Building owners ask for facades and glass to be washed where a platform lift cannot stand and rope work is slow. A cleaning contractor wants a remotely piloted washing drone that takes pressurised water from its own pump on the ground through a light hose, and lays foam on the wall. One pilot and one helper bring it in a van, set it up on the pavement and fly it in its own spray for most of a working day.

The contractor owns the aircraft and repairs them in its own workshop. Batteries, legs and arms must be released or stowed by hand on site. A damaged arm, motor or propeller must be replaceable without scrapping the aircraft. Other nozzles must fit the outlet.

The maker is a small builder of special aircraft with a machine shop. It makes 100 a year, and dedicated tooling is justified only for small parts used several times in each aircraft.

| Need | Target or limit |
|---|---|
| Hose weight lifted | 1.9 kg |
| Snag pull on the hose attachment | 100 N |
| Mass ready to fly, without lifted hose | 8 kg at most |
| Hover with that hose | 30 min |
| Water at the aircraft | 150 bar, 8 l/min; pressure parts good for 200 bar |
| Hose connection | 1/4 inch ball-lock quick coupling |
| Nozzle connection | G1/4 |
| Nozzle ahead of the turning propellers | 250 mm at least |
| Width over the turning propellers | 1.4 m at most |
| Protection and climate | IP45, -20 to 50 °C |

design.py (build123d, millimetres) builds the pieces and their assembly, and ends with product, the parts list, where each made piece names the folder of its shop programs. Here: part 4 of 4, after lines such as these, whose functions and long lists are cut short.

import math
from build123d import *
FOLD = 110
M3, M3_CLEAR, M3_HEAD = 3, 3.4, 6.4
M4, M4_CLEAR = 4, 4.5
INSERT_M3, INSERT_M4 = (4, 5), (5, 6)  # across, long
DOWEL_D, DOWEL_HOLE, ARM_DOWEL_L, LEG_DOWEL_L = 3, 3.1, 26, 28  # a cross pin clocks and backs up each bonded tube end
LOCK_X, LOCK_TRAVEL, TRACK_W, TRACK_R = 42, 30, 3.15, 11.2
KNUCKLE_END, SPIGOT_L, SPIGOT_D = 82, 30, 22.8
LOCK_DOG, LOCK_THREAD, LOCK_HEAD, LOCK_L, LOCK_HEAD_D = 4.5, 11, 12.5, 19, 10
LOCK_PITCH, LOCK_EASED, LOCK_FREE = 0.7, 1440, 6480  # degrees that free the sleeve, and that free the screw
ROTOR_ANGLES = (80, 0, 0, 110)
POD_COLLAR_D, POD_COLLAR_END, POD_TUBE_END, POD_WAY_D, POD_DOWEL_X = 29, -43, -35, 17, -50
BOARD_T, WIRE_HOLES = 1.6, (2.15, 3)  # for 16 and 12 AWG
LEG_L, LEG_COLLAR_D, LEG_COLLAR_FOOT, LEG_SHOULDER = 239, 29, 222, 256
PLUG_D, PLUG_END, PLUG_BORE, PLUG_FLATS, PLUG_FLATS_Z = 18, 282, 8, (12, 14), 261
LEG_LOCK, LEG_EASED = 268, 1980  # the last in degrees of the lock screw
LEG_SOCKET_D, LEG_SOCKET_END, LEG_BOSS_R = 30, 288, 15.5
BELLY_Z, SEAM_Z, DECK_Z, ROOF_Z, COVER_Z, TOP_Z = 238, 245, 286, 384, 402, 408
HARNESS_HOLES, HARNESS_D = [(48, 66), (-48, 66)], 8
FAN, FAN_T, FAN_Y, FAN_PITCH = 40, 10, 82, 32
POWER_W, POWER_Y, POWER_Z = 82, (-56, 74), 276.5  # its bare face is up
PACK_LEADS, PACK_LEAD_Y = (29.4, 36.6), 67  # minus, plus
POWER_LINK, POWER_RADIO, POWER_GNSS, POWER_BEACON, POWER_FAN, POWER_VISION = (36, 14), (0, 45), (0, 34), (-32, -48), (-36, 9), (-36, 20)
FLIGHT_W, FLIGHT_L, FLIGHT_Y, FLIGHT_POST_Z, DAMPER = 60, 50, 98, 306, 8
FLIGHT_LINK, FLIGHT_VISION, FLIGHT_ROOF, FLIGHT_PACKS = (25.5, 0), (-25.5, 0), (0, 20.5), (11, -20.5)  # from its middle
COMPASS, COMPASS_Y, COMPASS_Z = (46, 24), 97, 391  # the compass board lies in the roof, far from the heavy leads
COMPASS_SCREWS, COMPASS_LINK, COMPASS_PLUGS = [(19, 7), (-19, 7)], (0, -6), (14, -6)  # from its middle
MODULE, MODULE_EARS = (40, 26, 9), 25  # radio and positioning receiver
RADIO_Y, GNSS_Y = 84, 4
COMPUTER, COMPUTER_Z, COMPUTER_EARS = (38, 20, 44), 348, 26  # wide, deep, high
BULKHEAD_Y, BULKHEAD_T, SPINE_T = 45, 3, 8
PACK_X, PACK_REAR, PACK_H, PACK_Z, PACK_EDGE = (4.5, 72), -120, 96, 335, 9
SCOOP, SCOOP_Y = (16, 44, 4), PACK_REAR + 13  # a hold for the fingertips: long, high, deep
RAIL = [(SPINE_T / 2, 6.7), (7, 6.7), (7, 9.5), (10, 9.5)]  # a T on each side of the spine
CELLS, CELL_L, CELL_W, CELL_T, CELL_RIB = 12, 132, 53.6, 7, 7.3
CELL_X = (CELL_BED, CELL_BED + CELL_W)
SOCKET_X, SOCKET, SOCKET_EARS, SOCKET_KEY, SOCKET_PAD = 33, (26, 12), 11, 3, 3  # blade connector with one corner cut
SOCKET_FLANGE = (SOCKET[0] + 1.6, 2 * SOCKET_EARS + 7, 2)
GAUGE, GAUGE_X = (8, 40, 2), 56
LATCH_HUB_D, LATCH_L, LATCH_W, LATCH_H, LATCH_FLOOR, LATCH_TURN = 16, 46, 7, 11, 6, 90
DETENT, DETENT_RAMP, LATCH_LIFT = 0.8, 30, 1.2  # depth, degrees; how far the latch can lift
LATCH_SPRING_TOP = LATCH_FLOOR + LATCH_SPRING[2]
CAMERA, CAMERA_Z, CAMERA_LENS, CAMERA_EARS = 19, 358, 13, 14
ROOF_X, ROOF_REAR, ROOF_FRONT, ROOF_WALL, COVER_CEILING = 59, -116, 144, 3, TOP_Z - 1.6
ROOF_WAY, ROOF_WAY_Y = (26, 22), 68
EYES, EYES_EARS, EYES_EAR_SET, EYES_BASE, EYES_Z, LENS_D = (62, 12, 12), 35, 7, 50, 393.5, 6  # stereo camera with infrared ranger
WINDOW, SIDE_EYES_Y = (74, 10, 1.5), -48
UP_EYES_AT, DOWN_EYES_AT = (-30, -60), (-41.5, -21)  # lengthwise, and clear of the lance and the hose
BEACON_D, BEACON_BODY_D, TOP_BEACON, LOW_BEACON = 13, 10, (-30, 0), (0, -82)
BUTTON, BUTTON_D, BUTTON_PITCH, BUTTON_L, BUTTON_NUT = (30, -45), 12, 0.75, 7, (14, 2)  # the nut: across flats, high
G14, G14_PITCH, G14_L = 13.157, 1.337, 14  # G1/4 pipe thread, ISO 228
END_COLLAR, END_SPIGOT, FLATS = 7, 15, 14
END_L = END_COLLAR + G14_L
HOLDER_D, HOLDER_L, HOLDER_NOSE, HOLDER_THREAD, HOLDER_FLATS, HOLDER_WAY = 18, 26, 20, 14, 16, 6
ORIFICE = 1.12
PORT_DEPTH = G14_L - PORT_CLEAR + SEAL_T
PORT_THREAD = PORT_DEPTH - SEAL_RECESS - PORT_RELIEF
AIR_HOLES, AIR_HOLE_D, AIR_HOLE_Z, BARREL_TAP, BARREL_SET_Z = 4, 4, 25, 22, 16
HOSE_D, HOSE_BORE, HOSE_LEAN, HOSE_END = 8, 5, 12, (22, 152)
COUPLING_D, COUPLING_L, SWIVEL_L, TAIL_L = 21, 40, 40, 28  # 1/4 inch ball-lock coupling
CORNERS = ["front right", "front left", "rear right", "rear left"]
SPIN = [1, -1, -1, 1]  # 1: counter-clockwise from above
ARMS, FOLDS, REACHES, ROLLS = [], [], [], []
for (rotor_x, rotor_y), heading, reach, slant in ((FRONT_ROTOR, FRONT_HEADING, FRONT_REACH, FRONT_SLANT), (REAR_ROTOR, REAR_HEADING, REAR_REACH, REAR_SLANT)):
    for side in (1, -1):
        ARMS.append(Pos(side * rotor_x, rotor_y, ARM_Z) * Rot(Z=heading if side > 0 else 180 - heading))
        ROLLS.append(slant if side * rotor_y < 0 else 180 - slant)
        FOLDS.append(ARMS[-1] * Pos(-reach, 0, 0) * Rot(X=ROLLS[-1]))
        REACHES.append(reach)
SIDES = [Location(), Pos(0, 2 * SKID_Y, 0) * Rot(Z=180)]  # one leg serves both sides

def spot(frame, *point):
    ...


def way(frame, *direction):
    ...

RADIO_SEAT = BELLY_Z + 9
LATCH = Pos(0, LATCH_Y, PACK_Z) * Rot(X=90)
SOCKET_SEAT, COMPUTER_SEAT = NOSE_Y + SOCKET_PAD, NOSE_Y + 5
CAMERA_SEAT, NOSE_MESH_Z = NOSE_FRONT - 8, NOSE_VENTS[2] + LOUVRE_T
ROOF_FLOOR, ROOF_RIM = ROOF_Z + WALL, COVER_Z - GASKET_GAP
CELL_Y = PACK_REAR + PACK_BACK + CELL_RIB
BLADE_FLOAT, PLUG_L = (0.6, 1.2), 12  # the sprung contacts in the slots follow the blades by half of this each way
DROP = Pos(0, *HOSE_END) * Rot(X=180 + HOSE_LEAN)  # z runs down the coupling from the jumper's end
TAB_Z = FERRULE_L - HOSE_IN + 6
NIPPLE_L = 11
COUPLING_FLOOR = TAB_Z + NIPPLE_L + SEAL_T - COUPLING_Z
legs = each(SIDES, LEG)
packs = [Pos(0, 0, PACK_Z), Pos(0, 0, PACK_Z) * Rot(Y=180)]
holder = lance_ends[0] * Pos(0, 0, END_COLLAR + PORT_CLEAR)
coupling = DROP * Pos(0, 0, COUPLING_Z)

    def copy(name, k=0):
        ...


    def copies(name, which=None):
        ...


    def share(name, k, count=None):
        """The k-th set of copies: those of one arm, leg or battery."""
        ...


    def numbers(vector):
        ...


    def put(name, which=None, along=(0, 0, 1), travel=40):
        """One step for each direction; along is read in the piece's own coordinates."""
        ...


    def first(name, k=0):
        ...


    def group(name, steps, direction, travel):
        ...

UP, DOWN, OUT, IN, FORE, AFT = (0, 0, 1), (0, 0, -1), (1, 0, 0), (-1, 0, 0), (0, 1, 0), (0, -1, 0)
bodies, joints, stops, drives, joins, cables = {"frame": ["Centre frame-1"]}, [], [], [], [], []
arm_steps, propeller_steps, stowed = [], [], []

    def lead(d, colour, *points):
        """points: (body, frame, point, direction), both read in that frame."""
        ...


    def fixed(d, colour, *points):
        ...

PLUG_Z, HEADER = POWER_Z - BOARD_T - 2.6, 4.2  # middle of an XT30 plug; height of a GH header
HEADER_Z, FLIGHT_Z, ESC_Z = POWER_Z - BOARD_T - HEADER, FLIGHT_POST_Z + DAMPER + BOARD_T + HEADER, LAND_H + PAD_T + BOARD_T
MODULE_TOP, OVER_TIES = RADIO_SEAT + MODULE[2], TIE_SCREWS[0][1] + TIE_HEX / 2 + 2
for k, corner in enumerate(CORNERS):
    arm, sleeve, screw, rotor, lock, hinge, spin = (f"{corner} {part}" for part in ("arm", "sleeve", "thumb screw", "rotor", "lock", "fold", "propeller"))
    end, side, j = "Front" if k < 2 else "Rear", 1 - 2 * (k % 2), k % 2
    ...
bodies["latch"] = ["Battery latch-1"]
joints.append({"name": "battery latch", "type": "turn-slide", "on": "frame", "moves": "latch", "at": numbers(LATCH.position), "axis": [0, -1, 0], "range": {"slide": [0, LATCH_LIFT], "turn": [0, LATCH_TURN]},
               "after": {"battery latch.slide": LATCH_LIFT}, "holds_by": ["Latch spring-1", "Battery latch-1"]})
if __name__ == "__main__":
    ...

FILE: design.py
    springs = [{"copy": "Latch spring-1", "from": ["latch", numbers(spot(LATCH, 0, 0, LATCH_FLOOR))], "to": ["frame", numbers(spot(LATCH, 0, 0, LATCH_SPRING_TOP))]}]
    stops += [{"joint": "battery latch.slide", "at": at, "between": ["Battery latch-1", other]} for at, other in ((0, "Battery bay-1"), (LATCH_LIFT, "Pivot bush-1"))]
    stops += [{"joint": "battery latch.turn", "at": at, "between": ["Battery latch-1", "Battery bay-1"]} for at in (0, LATCH_TURN)]
    battery_steps, socket_steps, leg_steps = [], [], []
    for k, name in enumerate(("right battery", "left battery")):
        side, pack = 1 - 2 * k, packs[k]
        bodies[name] = [copy(n, k) for n in ("Battery case", "Battery lid", "Battery cells", "Cell pad", "Protection board", "Battery plug", "Pack gasket", "Charge gauge")]
        joints.append({"name": name, "type": "slide", "on": "frame", "moves": name, "at": [side * RAIL[3][0], 0, PACK_Z], "axis": [0, -1, 0], "range": [0, 170], "comes_out": True, "after": {"battery latch.turn": LATCH_TURN}})
        stops.append({"joint": name, "at": 0, "between": [copy("Battery lid", k), "Battery bay-1"]})
        joins += [[copy(a, k), copy(b, k), "glue"] for a, b in (("Battery lid", "Battery case"), ("Battery cells", "Battery case"), ("Protection board", "Battery cells"), ("Battery plug", "Battery lid"), ("Pack gasket", "Battery lid"),
                                                                  ("Charge gauge", "Battery case"), ("Cell pad", "Battery cells"), ("Cell pad", "Battery case"))]
        joins.append([copy("Battery socket", k), "Battery bay-1", "glue"])  # bedded in sealant
        cells = group(f"{name} cells", first("Battery cells", k) + put("Cell pad", [k]), FORE, 170)
        steps = first("Battery case", k) + put("Charge gauge", [k], AFT) + cells + put("Protection board", [k], FORE) + put("Battery lid", [k], FORE) + put("Battery plug", [k], FORE)
        steps += put("Pack gasket", [k], DOWN)
        battery_steps += group(name, steps, AFT, 175)
        board_y, back = CELL_Y + CELL_L + BOARD_T, SOCKET_SEAT + SOCKET_FLANGE[2]
        for x, colour in zip(PACK_LEADS, ("black", "red")):
            lead(3.6, colour, (name, pack, (x, board_y, 0), FORE), (name, pack, (x, BULKHEAD_Y - PLUG_L, 0), FORE))
            fixed(3.6, colour, ((side * x, back, PACK_Z), FORE), ((side * x, PACK_LEAD_Y, PACK_Z - PACK_LEAD_Y + back), DOWN), ((side * x, PACK_LEAD_Y, POWER_Z), DOWN))
        for up, colour in ((1, "red"), (-1, "black")):  # flat tabs from the first and the last cell
            x, z = sum(CELL_X) / 2, up * (CELLS - 1) / 2 * CELL_T
            lead(1, colour, (name, pack, (x, board_y - BOARD_T, z), FORE), (name, pack, (x, board_y + 4.5, z - up * 4.5), (0, 0, -up)), (name, pack, (x, board_y, z - up * 9), AFT))
        x = CELL_X[0] + 2.2  # the flat balance lead, with all 13 taps
        lead(0.6, "white", (name, pack, (x, board_y - BOARD_T, 0), FORE), (name, pack, (x + 3, board_y + 3, 0), OUT), (name, pack, (x + 6, board_y, 0), AFT))
        x, over = SOCKET_X + 9, SCOOP[1] / 2 + 5  # the data lead: GND, SCL, SDA and KEY
        lead(1.5, "grey", (name, pack, (x, board_y, 0), FORE), (name, pack, (x, BULKHEAD_Y - PLUG_L, 0), FORE))
        fixed(1.5, "grey", ((side * x, back, PACK_Z), FORE), ((side * 30, 76, PACK_Z + 2), (-side, 0.3, -0.1)), ((side * FLIGHT_PACKS[0], FLIGHT_Y + FLIGHT_PACKS[1], FLIGHT_Z), DOWN))
        lead(1.2, "white", (name, pack, (GAUGE_X, PACK_REAR + GAUGE[2], 0), FORE), (name, pack, (GAUGE_X + 1, CELL_Y - 3.5, 7), UP), (name, pack, (GAUGE_X + 6, CELL_Y - 3, over), OUT),
             (name, pack, (CELL_X[1] + 2.2, CELL_Y + 4, over), FORE), (name, pack, (CELL_X[1] + 2.2, board_y - 4, over), FORE), (name, pack, (CELL_X[1] - 5, board_y + 0.6, over), IN))

        # A leg pulls out of its socket once its thumb screw has left the hole.
        leg, screw, collar = (name.replace("battery", "leg"), name.replace("battery", "leg screw"), copy("Leg collar", k))
        bodies[leg] = [copy(n, k) for n in ("Leg collar", "Leg ring", "Leg tube", "Skid tee", "Skid tube")] + [c for n in ("Skid cap", "Leg dowel") for c in copies(n, share(n, k, 2))]
        bodies[screw] = [copy("Lock screw", 4 + k)]
        joints += [{"name": screw, "type": "screw", "on": "frame", "moves": screw, "at": numbers(spot(legs[k], LEG_BOSS_R, 0, LEG_LOCK)), "axis": numbers(way(legs[k], *OUT)), "pitch": LOCK_PITCH, "range": [0, LOCK_FREE], "comes_out": True},
                   {"name": leg, "type": "slide", "on": "frame", "moves": leg, "at": numbers(spot(legs[k], 0, 0, LEG_SHOULDER)), "axis": numbers(way(legs[k], *DOWN)), "range": [0, PLUG_END - LEG_SHOULDER + 2],
                    "comes_out": True, "lifted": True, "after": {screw: LEG_EASED}, "holds_by": [*bodies[screw], collar]}]
        stops += [{"joint": screw, "at": 0, "between": [*bodies[screw], copy("Lock insert", 4 + k)]}, {"joint": leg, "at": 0, "between": [collar, copy("Leg socket", k)]}]
        joins += [[copy("Leg tube", k), copy("Leg collar", k), "glue"], [copy("Leg tube", k), copy("Skid tee", k), "glue"], [copy("Skid tube", k), copy("Skid tee", k), "glue"], [copy("Lock insert", 4 + k), copy("Leg socket", k), "press"]]
        joins += [[c, copy("Skid tube", k), "press"] for c in copies("Skid cap", share("Skid cap", k, 2))] + [[c, copy("Leg tube", k), "glue"] for c in copies("Leg dowel", share("Leg dowel", k, 2))]
        socket_steps += group(f"leg socket {k + 1}", first("Leg socket", k) + put("Lock insert", [4 + k]), way(SIDES[k], *OUT), 40) + put("Leg screw, thread lock", share("Leg screw, thread lock", k, 2))
        steps = first("Skid tee", k) + put("Skid tube", [k], travel=200) + put("Skid cap", share("Skid cap", k, 2)) + put("Leg tube", [k]) + put("Leg collar", [k])
        steps += put("Leg dowel", share("Leg dowel", k, 2)) + put("Leg ring", [k], travel=30)
        leg_steps += group(leg, steps, way(legs[k], *DOWN), 40) + put("Lock screw", [4 + k])

    # Leads in the body
    (hole_x, hole_y), computer_top, low = HARNESS_HOLES[0], COMPUTER_Z + COMPUTER[2] / 2, OVER_TIES
    fixed(3, "grey", ((*POWER_LINK, HEADER_Z), DOWN), ((POWER_LINK[0], POWER_LINK[1] + 10, low - 0.3), FORE), ((39, 52, low - 2), (0.5, 1, 0)), ((hole_x, hole_y, POWER_Z - 3), UP), ((hole_x, hole_y, FLIGHT_Z), UP),
          ((37, 82, FLIGHT_Z + 19), (-0.6, 0.8, 0)), ((FLIGHT_LINK[0], FLIGHT_Y, FLIGHT_Z), DOWN))
    fixed(1.5, "red", ((-FAN / 2, FAN_Y + 8, DECK_Z + 8), IN), ((-41, 80, DECK_Z + 13), (-0.5, -1, 0)), ((-hole_x, hole_y + 1.5, DECK_Z), DOWN), ((-hole_x, hole_y + 1.5, POWER_Z - 3), DOWN),
          ((-39, 52, low + 0.5), (0.5, -1, 0)), ((POWER_FAN[0] - 3.5, POWER_VISION[1] + 3, low + 0.5), AFT), ((*POWER_FAN, HEADER_Z), UP))
    fixed(1.5, "grey", ((DOWN_EYES_AT[0] + EYES[2] / 2, -40, BELLY_Z + 10), OUT), ((-22, -28, BELLY_Z + 10), FORE), ((-33, -4, BELLY_Z + 13), FORE), ((-33, 26, BELLY_Z + 13), FORE),
          ((-39, 52, low - 3), (-0.5, 1, 0)), ((-hole_x, hole_y - 1.5, POWER_Z - 3), UP),
          ((-hole_x, hole_y - 1.5, COMPUTER_Z - 8), UP), ((-COMPUTER[0] / 2, COMPUTER_SEAT + 6, COMPUTER_Z + 14), OUT))
    for colour, off in (("red", 1), ("black", -1)):
        fixed(1.5, colour, ((POWER_VISION[0], POWER_VISION[1] + 1.25 * off, HEADER_Z - 3), DOWN), ((POWER_VISION[0] + off, POWER_VISION[1] + 8, low - 0.7), FORE), ((off - 37, 54, low - 5), (-0.5, 1, 0)),
              ((1.7 * off - hole_x, hole_y, POWER_Z - 3), UP), ((1.7 * off - hole_x, hole_y, PACK_Z - 22), UP), ((-COMPUTER[0] / 2, COMPUTER_SEAT + 6, COMPUTER_Z - 18 - off), OUT))
    # The leads of the belly shell lie in loops, so that it can be lowered far enough to reach their plugs.
    for colour, x in (("red", 1.9), ("grey", 0), ("black", -1.9)):
        z = RADIO_SEAT + 2 + x
        fixed(1.4, colour, ((x, RADIO_Y - MODULE[1] / 2, RADIO_SEAT + 5), AFT), ((14, 60, z), OUT), ((32, 48, z), AFT), ((16, 36, z), IN), ((x, POWER_RADIO[1], MODULE_TOP + 4), UP), ((x, POWER_RADIO[1], HEADER_Z), UP))
        fixed(1.4, colour, ((x, GNSS_Y + MODULE[1] / 2, RADIO_SEAT + 3), FORE), ((-12, 29, z - 3), IN), ((-28, 42, z - 3), FORE), ((-14, 54, z - 1), OUT), ((x - 5, 41, z + 2), (0.4, -1, 0.3)),
              ((x, POWER_GNSS[1], MODULE_TOP + 5), UP), ((x, POWER_GNSS[1], HEADER_Z), UP))
    fixed(1.5, "white", ((*LOW_BEACON, BELLY_Z + 6), UP), ((8, -62, BELLY_Z + 13), FORE), ((-6, -36, BELLY_Z + 11), IN), ((-22, -46, BELLY_Z + 16), (-1, -0.4, 0.4)), ((*POWER_BEACON, HEADER_Z), UP))
    fixed(2, "blue", ((COMPUTER[0] / 2, COMPUTER_SEAT + 6, COMPUTER_Z + 10), OUT), ((hole_x + 1.8, hole_y - 1.8, PACK_Z), DOWN), ((hole_x + 1.8, hole_y - 1.8, POWER_Z - 3), DOWN), ((42, 54, RADIO_SEAT + 4), (-0.6, -1, -0.5)),
          ((33, 62, RADIO_SEAT + 2), FORE), ((MODULE[0] / 2, RADIO_Y - 8, RADIO_SEAT + 5), IN))
    fixed(3, "grey", ((-COMPUTER[0] / 2, COMPUTER_SEAT + 6, COMPUTER_Z + 4), IN), ((-32, 76, COMPUTER_Z + 2), (0, 1, -0.3)), ((FLIGHT_VISION[0], FLIGHT_Y, FLIGHT_Z), DOWN))
    fixed(1.5, "grey", ((0, CAMERA_SEAT - 14, CAMERA_Z), AFT), ((0, COMPUTER_SEAT + COMPUTER[1], COMPUTER_Z + 17), AFT))
    run_z, lens_back = ROOF_FLOOR + 5, ROOF_X - ROOF_WALL - EYES[1]
    for x, start in ((-6, [((-6, ROOF_REAR + ROOF_WALL + EYES[1], run_z), FORE)]), (-8.5, [((UP_EYES_AT[0] + EYES[2] / 2, UP_EYES_AT[1] + 10, TOP_Z - 10), OUT), ((-8.5, -25, run_z), FORE)]),
                     *[(s * 11, [((s * lens_back, SIDE_EYES_Y + 29, EYES_Z), (-s, 0.3, 0)), ((s * 11, 12, run_z), FORE)]) for s in (1, -1)]):
        fixed(1.5, "grey", *start, ((x, ROOF_WAY_Y - 12, run_z), FORE), ((x, ROOF_WAY_Y - 4, ROOF_Z - 1), DOWN), ((x, ROOF_WAY_Y - 4, computer_top), DOWN))
    fixed(1.5, "grey", ((6, ROOF_FRONT - ROOF_WALL - EYES[1], EYES_Z), AFT), *[((6, y, ROOF_FLOOR + 2.5), AFT) for y in (COMPASS_Y + 15, ROOF_WAY_Y + 8)], ((6, ROOF_WAY_Y + 2, ROOF_Z - 1), DOWN), ((6, ROOF_WAY_Y + 2, computer_top), DOWN))
    # The button's three-way plug and the top beacon's two-way plug go into the compass board, in reach under the cover. Its own lead is plugged in below before the nose goes on.
    plug_z, plug_y = COMPASS_Z + BOARD_T + HEADER, COMPASS_Y + COMPASS_PLUGS[1]
    for s, ways, (x, y), z in ((-1, 2, TOP_BEACON, TOP_Z - 6), (1, 3, BUTTON, TOP_Z - BUTTON_L)):
        for colour, off in (("red", 0.6), ("black", -0.6)):
            plug_x = s * COMPASS_PLUGS[0] + (ways - 1) * off
            fixed(1, colour, ((x + off, y, z), DOWN), ((x - 3 * s + off, y + 9, run_z + 2), (-0.4 * s, 1, 0)), ((s * 16 + off, 40, run_z + 6), FORE), ((plug_x, plug_y - 7, plug_z + 6), FORE), ((plug_x, plug_y, plug_z), DOWN))
    for colour, x in (("red", 1.9), ("grey", 0), ("black", -1.9)):
        link_y, bend = COMPASS_Y + COMPASS_LINK[1], 7.4
        fixed(1.4, colour, ((x, link_y, plug_z), UP), ((x, link_y - bend, plug_z + bend), AFT), *[((x, link_y - 2 * bend, z), DOWN) for z in (plug_z, ROOF_Z - 1)], ((x, 96, COMPUTER_Z), (0, 0.7, -1)),
              ((FLIGHT_ROOF[0] + x, FLIGHT_Y + FLIGHT_ROOF[1], FLIGHT_Z), DOWN))
    hose_top = spot(coupling, 0, 0, COUPLING_L + SWIVEL_L + TAIL_L)
    fixed(7, "grey", (tuple(hose_top), tuple(way(DROP, *UP))), ((0, hose_top.Y + 110, -600), (0, 0.15, -1)))

    joins += [["Nose vent mesh-1", "Nose shell-1", "glue"]] + [[c, "Belly shell-1", "glue"] for c in copies("Belly vent mesh")] + [[c, "Battery bay-1", "glue"] for c in copies("Cheek gasket")]
    # All inserts are knurled and melted in with a hot iron
    joins += [[c, "Centre frame-1", "press"] for c in copies("Frame insert")] + [[c, "Roof tray-1", "press"] for c in copies("Roof insert")]
    joins += [[copy("Saddle insert", k), copy("Clamp saddle", k // 2), "press"] for k in range(4)] + [["Latch insert-1", "Battery bay-1", "press"]]
    joins += [[c, shell, "glue"] for c, shell in zip(copies("Sensor window"), ["Roof tray-1"] * 4 + ["Roof cover-1", "Belly shell-1"])]
    joins += [["Beacon-1", "Roof cover-1", "glue"], ["Beacon-2", "Belly shell-1", "glue"], ["Pilot camera-1", "Nose shell-1", "glue"]]  # all in sealant
    # Each lance end is welded to the liner at its tip, in a chill that spares the sleeve's glue, and dressed flat for its seal.
    joins += [[c, "Lance liner-1", "weld"] for c in copies("Lance end")] + [[c, "Lance sleeve-1", "glue"] for c in copies("Lance end")]
    joins += [[copy("Clamp liner", k), "Lance sleeve-1", "press"] for k in range(2)] + [[copy("Clamp cap", k), copy("Clamp liner", k), "clamp"] for k in range(2)]
    joins += [["Female hose fitting-1", "Jumper hose-1", "crimp"], ["Male hose fitting-1", "Jumper hose-1", "crimp"], ["Snap hook-1", "Hook tab-1", "linked"]]

    order = first("Centre frame") + put("Frame insert", travel=15) + put("Arm root", along=OUT) + put("Root screw, thread lock", travel=25)
    order += put("Cooling fan", travel=25) + put("Fan screw", travel=20) + put("Deck gasket")
    order += group("bay", first("Battery bay") + put("Latch insert") + put("Battery socket", along=FORE) + put("Socket screw") + put("Vision computer", along=FORE) + put("Computer screw") + put("Cheek gasket", [0], DOWN) + put("Cheek gasket", [1]), UP, 60)
    order += put("Deck screw", range(4), travel=50) + put("Board damper") + put("Flight board") + put("Flight board screw, thread lock")
    order += group("nose", first("Nose shell") + put("Nose vent mesh") + put("Pilot camera", along=AFT) + put("Nose camera screw"), FORE, 100) + put("Deck screw", range(4, 8), travel=50)
    order += put("Power board") + put("Power board screw") + socket_steps + put("Leg tie", along=AFT) + put("Tie screw, thread lock") + put("Brow gasket")
    order += group("roof", first("Roof tray") + put("Roof insert") + put("Sensor window", range(4)) + put("Side stereo camera") + put("Vertical stereo camera", [0], AFT) + put("Roof camera screw")
                   + put("Compass board") + put("Compass screw"), UP, 30)
    order += put("Roof screw") + put("Roof gasket") + group("cover", first("Roof cover") + put("Sensor window", [4]) + put("Beacon", [0]) + put("Power button") + put("Button nut", travel=15), UP, 30) + put("Cover screw")
    # Each arm's plugs go in through its root, the slit grommet closes round the leads behind them, and the belly is shut last.
    order += put("Root grommet", travel=65) + arm_steps
    steps = first("Belly shell") + put("Belly vent mesh") + put("Sensor window", [5]) + put("Beacon", [1]) + put("Vertical stereo camera", [1], FORE) + put("Radio module") + put("Positioning receiver") + put("Belly module screw")
    order += put("Belly gasket", along=DOWN) + group("belly", steps, DOWN, 50) + put("Belly screw") + put("Gimbal bracket", along=DOWN) + put("Gimbal screw")
    order += leg_steps + put("Hose bracket", along=DOWN) + put("Bracket screw, thread lock")
    for k in range(2):
        order += group(f"saddle {k + 1}", first("Clamp saddle", k) + put("Saddle insert", share("Saddle insert", k, 2)), UP, 20)
    steps = first("Lance liner") + put("Lance end", [1]) + put("Lance sleeve", travel=860) + put("Clamp liner", [0], DOWN, 640) + put("Clamp liner", [1], DOWN, 570) + put("Lance end", [0]) + put("Sealing washer", [0, 1])
    steps += put("Jet holder") + put("Foam barrel") + put("Barrel set screw") + put("Foam mesh") + put("Fan head") + put("Head screw") + put("Female hose fitting")
    order += put("Saddle screw, thread lock") + group("lance", steps, UP, 30) + put("Clamp cap") + put("Clamp screw, thread lock")
    order += [{"put": ["Jumper hose-1"], "in_place": "threaded"}] + put("Male hose fitting")
    order += group("hook", first("Snap hook") + [{"put": ["Hook tab-1"], "along": "Snap hook-1"}] + put("Snap gate", along=OUT) + put("Hook spacer"), way(DROP, *UP), 40) + put("Sealing washer", [2])
    order += [{"put": ["Coupling socket-1", "Coupling plug-1"], "from": numbers(way(DROP, *UP)), "travel": 20}] + put("Hook bolt") + put("Hook nut")
    order += battery_steps + put("Battery latch", travel=15) + put("Latch spring", travel=15) + put("Pivot bush", travel=15) + put("Latch screw, thread lock", travel=20) + propeller_steps

    BLUE, DARK, BLACK, RED, GREY = "#2aa3f0 paint", "#45444c plastic", "#1e1e22 plastic", "#ee2f22 plastic", "#6f6c68 plastic"
    ANODISED, STAINLESS, SEVENTY, SIXTY = "#232326 anodised", "stainless steel 303", "aluminium 7075-T6", "aluminium 6061-T6"

    MOTOR = "frameless brushless outrunner motor 6009, 24 slots 28 poles, 130 rpm/V, 48 V 800 W, sensorless"
    COUPLING, SNAP_HOOK = "1/4 inch ball-lock quick coupling with O-ring and swivel, 350 bar", "stainless snap hook 5 x 60 with spring gate"

    def made(name, material, finish, **more):
        return {name: {"folder": name.lower().replace(" ", "_"), "material": material, "finish": finish, **more}}

    def bought(name, what, finish=None, material=None, grams=None, **more):
        return {name: {"bought": what, **{key: value for key, value in (("finish", finish), ("material", material), ("grams", grams)) if value}, **more}}

    def thread(male, d, pitch, start, end):
        return {"male": male, "d": d, "pitch": pitch, "from": [0, 0, start], "to": [0, 0, end]}

    pieces = [
        made("Centre frame", "PA12", BLUE), made("Belly shell", "PA12", DARK), made("Battery bay", "PA12", BLACK), made("Nose shell", "PA12", BLUE),
        made("Roof tray", "PA12", BLUE), made("Roof cover", "PA12", DARK), made("Gimbal bracket", "PA12", BLACK), made("Battery case", "PA12", BLUE),
        made("Battery lid", "PA12", BLUE), made("Battery latch", "PA12", BLACK), made("Lock sleeve", "PA12", BLACK), made("Motor pod", "PA12", GREY),
        made("Front pod cap", "PA12", GREY), made("Rear pod cap", "PA12", GREY), made("Antenna dome", "PA12", "#a09fa3 plastic"), made("Leg socket", "PA12", BLACK),
        made("Skid tee", "PA12", BLACK), made("Hose bracket", "PA12", RED), made("Clamp saddle", "PA12", RED), made("Clamp cap", "PA12", RED), made("Fan head", "PA12", BLACK),
        *[made(f"{name} gasket", "foam", "black rubber") for name in ("Belly", "Roof", "Deck", "Brow", "Cheek", "Pod", "Pack")], made("Sensor window", "acrylic", "#14161c plastic"),
        made("Cell pad", "foam", "black rubber"), made("Thermal pad", "silicone", "#8fa6c4 rubber"), made("Thrust washer", "acetal (POM)", "white plastic"),
        made("Hub plate", SEVENTY, ANODISED), made("Hook tab", "stainless steel 316", "stainless steel"),
        made("Arm root", SEVENTY, ANODISED), made("Knuckle", SEVENTY, ANODISED), made("Leg collar", SIXTY, ANODISED), made("Propeller hub", SEVENTY, ANODISED),
        made("Motor base", SIXTY, ANODISED), made("Motor bell", SIXTY, ANODISED), made("Flux ring", "mild steel S235", "#55545a paint"),
        *[made(name, "stainless steel 420", "stainless steel") for name in ("Motor shaft", "Hinge pin")], made("Leg tie", SIXTY, ANODISED),
        *[made(name, STAINLESS, "stainless steel") for name in ("Shaft collar", "Bearing spacer", "Pivot bush")],
        made("Lock screw", STAINLESS, "stainless steel", threads=[thread(True, M4, LOCK_PITCH, LOCK_DOG, LOCK_THREAD)]), made("Hinge bush", "acetal (POM)", "white plastic"),
        made("Propeller blade CCW", "PA6-GF30", BLACK), made("Propeller blade CW", "PA6-GF30", BLACK),
        made("Lance sleeve", "aluminium 6063-T6", "#ff7a2e paint"), made("Lance liner", "stainless steel 316", "stainless steel"),
        made("Lance end", "stainless steel 316", "stainless steel", threads=[thread(True, G14, G14_PITCH, END_L, END_COLLAR + 2.5)]),

        made("Jet holder", "stainless steel 316", "stainless steel", threads=[thread(False, G14, G14_PITCH, 0, PORT_THREAD), thread(True, HOLDER_THREAD, 1.5, HOLDER_L + HOLDER_NOSE, HOLDER_L + 3)]),
        made("Foam barrel", "acetal (POM)", BLACK, threads=[thread(False, HOLDER_THREAD, 1.5, 0, BARREL_TAP)]),
        made("Power board", "FR4", "green"), made("Flight board", "FR4", "green"), made("Compass board", "FR4", "green"), made("Speed controller", "FR4", "green"),
        *[bought(f"{corner.capitalize()} tube", f"carbon fibre tube 25 x 23 x {reach - KNUCKLE_END + POD_TUBE_END}, blue, cross-drilled", BLUE, "carbon fibre", grams) for corner, reach, grams in zip(CORNERS, REACHES, (23, 23, 19, 19))],
        bought("Leg tube", f"carbon fibre tube 25 x 23 x {LEG_L}, blue, cross-drilled", BLUE, "carbon fibre", 28), bought("Skid tube", "carbon fibre tube 20 x 18 x 316, blue", BLUE, "carbon fibre", 29),
        bought("Skid cap", "rubber ferrule for 20 mm tube", "black rubber", "rubber EPDM", 6), bought("Clamp liner", "rubber sleeve for 16 mm tube, wall 1.5, 18 long", "black rubber", "rubber EPDM", 2),
        bought("Motor stator", MOTOR, "copper", "electrical steel", 125), bought("Magnet ring", MOTOR, "nickel", "NdFeB", 25),
        bought("Bearing outer ring", "BEARING 696 2RS", "stainless steel"), bought("Bearing inner ring", "BEARING 696 2RS", "stainless steel"),  # clearance C3
        bought("Preload washer", "wave spring washer for a 15 mm bearing, 11.5 x 14.7, free height 1.4, 25 N/mm", "stainless steel", "stainless spring steel 301", 0.1),
        bought("Battery cells", "lithium polymer pouch cells 12S, 44.4 V 5.9 Ah 263 Wh", "aluminium", "lithium polymer", 1170),
        bought("Protection board", "12S lithium protection board 60 A with fuse, thermistor, balancer and two-way output switch with pre-charge", "green", "FR4", 35),
        bought("Battery plug", "keyed blade connector 60 V 60 A, 2 power and 4 signal contacts, battery side", BLACK, "PA6-GF30", 8),
        bought("Battery socket", "keyed blade connector 60 V 60 A, 2 power and 4 signal contacts, panel side", BLACK, "PA6-GF30", 9),
        bought("Charge gauge", "sealed four-LED charge gauge with test key, 3.3 V", "#1c4f8c plastic", "PC", 2),
        bought("Side stereo camera", "stereo camera with infrared ranger, side mount, 5 V 0.6 W", BLACK, "PC", 14),
        bought("Vertical stereo camera", "stereo camera with infrared ranger, face mount, 5 V 0.6 W", BLACK, "PC", 14),
        bought("Pilot camera", "sealed pilot camera 19 mm, 5 V 1 W", BLACK, "PC", 10), bought("Vision computer", "vision processor module with heat sink, 5 V 5 W", "aluminium", "aluminium", 55),
        bought("Radio module", "2.4 GHz control and video radio, two antenna ports, 5 V 2 W", "aluminium", "aluminium", 25),
        bought("Positioning receiver", "two-antenna RTK satellite receiver, 5 V 1 W", "aluminium", "aluminium", 22),
        bought("Satellite antenna", "RTK helix antenna 34 x 30", "#c9a24a plastic", "PC", 18), bought("Radio antenna", "2.4 GHz sleeve dipole antenna 8 x 44", "brass", "brass", 5),
        bought("Front lamp", "sealed LED lamp, red, 12 V 0.3 W", "#ffb0a8 plastic", "PC", 2), bought("Rear lamp", "sealed LED lamp, green, 12 V 0.3 W", "#c8ffd0 plastic", "PC", 2),
        bought("Beacon", "sealed LED beacon 5 V 0.5 W", "white plastic", "PC", 3),
        bought("Power button", "sealed push button switch 12 mm, 24 V 50 mA", BLACK, "PA6", 4, threads=[thread(True, BUTTON_D, BUTTON_PITCH, 0, -BUTTON_L)]),
        bought("Button nut", "panel nut M12 x 0.75", "nickel", "brass", 1, threads=[thread(False, BUTTON_D, BUTTON_PITCH, 0, BUTTON_NUT[1])]),
        bought("Cooling fan", "sealed fan 40 x 10, 24 V 1.5 W", BLACK, "PBT", 15),
        bought("Board damper", "rubber bobbin mount 7 x 8, M3 male and female", "black rubber", "silicone", 1.5, threads=[thread(True, M3, 0.5, 0, -INSERT_M3[1]), thread(False, M3, 0.5, DAMPER, DAMPER - 5)]),
        bought("Jumper hose", "braided thermoplastic pressure hose DN5, 200 bar, least bend radius 25", "black rubber", "TPU", 35, tube=HOSE_D),
        bought("Female hose fitting", "crimp fitting DN5 with G1/4 swivel nut, 250 bar", "stainless steel", "stainless steel 316", 28, threads=[thread(False, G14, G14_PITCH, 0, PORT_DEPTH)]),
        bought("Male hose fitting", "crimp fitting DN5 with G1/4 male thread, 250 bar", "stainless steel", "stainless steel 316", 32, threads=[thread(True, G14, G14_PITCH, TAB_Z + NIPPLE_L, TAB_Z)]),
        bought("Coupling socket", COUPLING, "#e3d3a0 paint", "brass", 70, threads=[thread(False, G14, G14_PITCH, 0, COUPLING_FLOOR)]),
        bought("Coupling plug", COUPLING, "#e3d3a0 paint", "brass", 80),
        bought("Sealing washer", "soft copper crush washer for G1/4, 11.2 x 5.2 x 1.5", "copper", "copper", 1), bought("Foam mesh", "knitted stainless foam mesh pill 28 x 10", "stainless steel", "stainless steel 316", 9),
        bought("Snap hook", SNAP_HOOK, "stainless steel", "stainless steel 316", 18), bought("Snap gate", SNAP_HOOK, "stainless steel", "stainless steel 316", 6),
        bought("Latch spring", "crest-to-crest wave spring 8.5 x 12, free height 4.5, 20 N/mm", "stainless steel", "stainless spring steel 301", 0.3),
        bought("Wave washer", "light wave spring washer 6.4 x 12, free height 1.3, 25 N/mm", "stainless steel", "stainless spring steel 301", 0.1),
        bought("Pin clip", "DIN6799 4", "stainless steel"), bought("Barrel set screw", "ISO4026 M3x8", "stainless steel"),
        bought("Hook spacer", "stainless spacer 4.3 x 6 x 10", "stainless steel", "stainless steel 304", 1.1), bought("Hook bolt", "ISO4762 M4x35", "stainless steel"), bought("Hook nut", "ISO10511 M4", "stainless steel"), bought("Lock insert", "INSERT M4x6"),
        *[bought(name, f"ORING {size}", "black rubber", "rubber EPDM") for name, size in (("Friction ring", "26x1.5"), ("Fold ring", "7x1.5"), ("Base seal", "56x1.5"), ("Leg ring", "16x1.5"))],
        bought("Arm dowel", f"ISO2338 3x{ARM_DOWEL_L}", "stainless steel"), bought("Leg dowel", f"ISO2338 3x{LEG_DOWEL_L}", "stainless steel"),
        bought("Motor screw sleeve", "aluminium spacer 3.2 x 4.5 x 30", "aluminium", "aluminium", 0.6), bought("Motor screw washer", "ISO7089 M3", "stainless steel"),
        bought("Nose vent mesh", "self-adhesive water-repellent vent mesh 48 x 39", BLACK, "PET", 0.3), bought("Belly vent mesh", "self-adhesive water-repellent vent mesh 28 x 15", BLACK, "PET", 0.1),
        bought("Root grommet", "slit four-hole rubber sealing insert 13 x 5.7", "black rubber", "silicone", 0.7), bought("Knuckle grommet", "slit four-hole rubber sealing insert 22.2 x 6", "black rubber", "silicone", 2.3),
        bought("Phase lead seal", "single-wire rubber seal 2.2 x 4.3 x 4.5", "black rubber", "silicone", 0.1),
        *[bought(f"{name} insert", "INSERT M3x5") for name in ("Frame", "Latch", "Roof", "Saddle")],
        *[bought(f"{name} screw, thread lock", size, "stainless steel") for name, size in (
            ("Root", "ISO7380 M3x8"), ("Shaft", "ISO7380 M3x8"), ("Controller", "ISO7380 M3x8"), ("Motor", "ISO4762 M3x35"), ("Hub", "ISO7380 M3x16"), ("Pivot", "ISO7380 M3x8"),
            ("Latch", "ISO7380 M3x16"), ("Clamp", "ISO7380 M3x12"), ("Leg", "ISO4762 M3x12"), ("Tie", "ISO4762 M3x20"), ("Bracket", "ISO7380 M3x16"), ("Saddle", "ISO7380 M3x16"), ("Flight board", "ISO7380 M3x6"))],
        *[bought(f"{name} screw", size, "stainless steel") for size, names in (
            ("TAPPING 2.9x9.5", ["Deck", "Power board", "Roof", "Cover"]), ("TAPPING 2.9x13", ["Belly"]), ("TAPPING 2.9x19", ["Gimbal"]), ("TAPPING 2.9x16", ["Fan"]),
            ("TAPPING 2.2x9.5", ["Roof camera", "Belly module", "Nose camera", "Computer"]), ("TAPPING 2.2x6.5", ["Socket", "Compass", "Head"])) for name in names],
    ]

    def spun(turns):
        return {f"{corner} propeller": 360 * turns - hand * angle for corner, hand, angle in zip(CORNERS, SPIN, ROTOR_ANGLES)}

    product = {
        "name": "Facade washing drone, hose-fed quadcopter",
        "yearly": 100,
        "pieces": {name: entry for piece in pieces for name, entry in piece.items()},
        "bodies": bodies, "joins": joins, "joints": joints, "stops": stops, "springs": springs, "drives": drives,
        "tools": [{"on": "Coupling plug-1", "at": numbers(hose_top), "payload_kg": 1.9}],
        "balances": True,
        # Rails: two 12S packs, 44.4 V (52 V full), 80 A peak, each through its protection board, blade connector and 12 AWG pair to the power board's bus.
        #   The packs' output switches conduct both ways, so braking charges the packs; they close through a pre-charge resistor, and only on a bus within 1 V of their own.
        #   Power board: the bus through four 25 A fuses, XT30 plugs and 16 AWG pairs to the speed controllers; three fused converters: 5 V 3 A for flight, 5 V 3 A for vision, 24 V 0.5 A.
        # Motors: three phase leads each from the speed controller in the pod, which senses the rotor by its back voltage and limits its current to 20 A by a shunt; no brake, no encoder.
        #   Its grey lead brings the throttle from the flight board by way of the power board; its own 12 V feeds the gate drivers and the pod's lamp.
        # Sensors: six stereo cameras and the pilot camera go to the vision computer, which takes its own 5 V pair, talks over one lead to the flight board, and sends video over the blue one to the radio.
        #   Radio and satellite receiver take 5 V and a serial line from the power board, and one coax to each antenna. The compass board takes 5 V and a two-wire bus from the flight board, and makes its own 3.3 V.
        # Fan: 24 V from the power board, on the only five-way plug; it draws in at the belly and blows out at the nose, against the spray. Beacons: 5 V, switched on the power board and the compass board by one line from the flight board.
        # Stop: the pilot's stick command halts the motors; the roof button's KEY line, through both boards, the packs' data leads and their signal contacts, opens both packs' output switches.
        "cables": cables,
        "order": order,
        "show": [{"light": True, "seconds": 0.3}, {"move": spun(1), "seconds": 0.9, "steady": True}, {"move": spun(7), "seconds": 2.2, "steady": True}, {"move": spun(8), "seconds": 0.8, "steady": True},
                 {"move": {f"{corner} thumb screw": LOCK_EASED for corner in CORNERS}, "seconds": 0.2},
                 {"move": {name: to for ready in stowed for name, to in ready.items() if "blade" in name or "turn" in name}, "seconds": 0.5},
                 {"move": {f"{corner} lock.slide": LOCK_TRAVEL for corner in CORNERS}, "seconds": 0.3},
                 *[{"move": {f"{corner} fold": FOLD for corner in end}, "seconds": 0.8} for end in (CORNERS[2:], CORNERS[:2])]],
        "spec": {
            "grams": 7200,  # 6.4 kg of aircraft with batteries, and an estimated 0.8 kg of washing kit
            "volts": 44.4, "watts": 1050, "run_hours": 0.5, "ip": 45, "use": "outdoor, wet", "celsius": [-20, 50], "rpm": 3000,
            "mates": [["Lance end-1", "G1/4"]],
            "loads": [{"on": "Fan head-1", "newtons": 25, "way": [0, -1, 0]}, {"on": "Hook bolt-1", "newtons": 100, "way": [0, 0, -1]},
                      *[{"on": c, "newtons": 45, "way": [0, 0, 1]} for c in copies("Motor base")], {"in": "Lance liner-1", "bar": 200}],
            "flows": [{"of": "water", "bar": 150, "in": numbers(spot(coupling, 0, 0, COUPLING_L + SWIVEL_L + TAIL_L - 3)), "out": numbers(spot(holder, 0, 0, HOLDER_L + HOLDER_NOSE - 1)), "bore": ORIFICE - 0.1}],
        },
    }
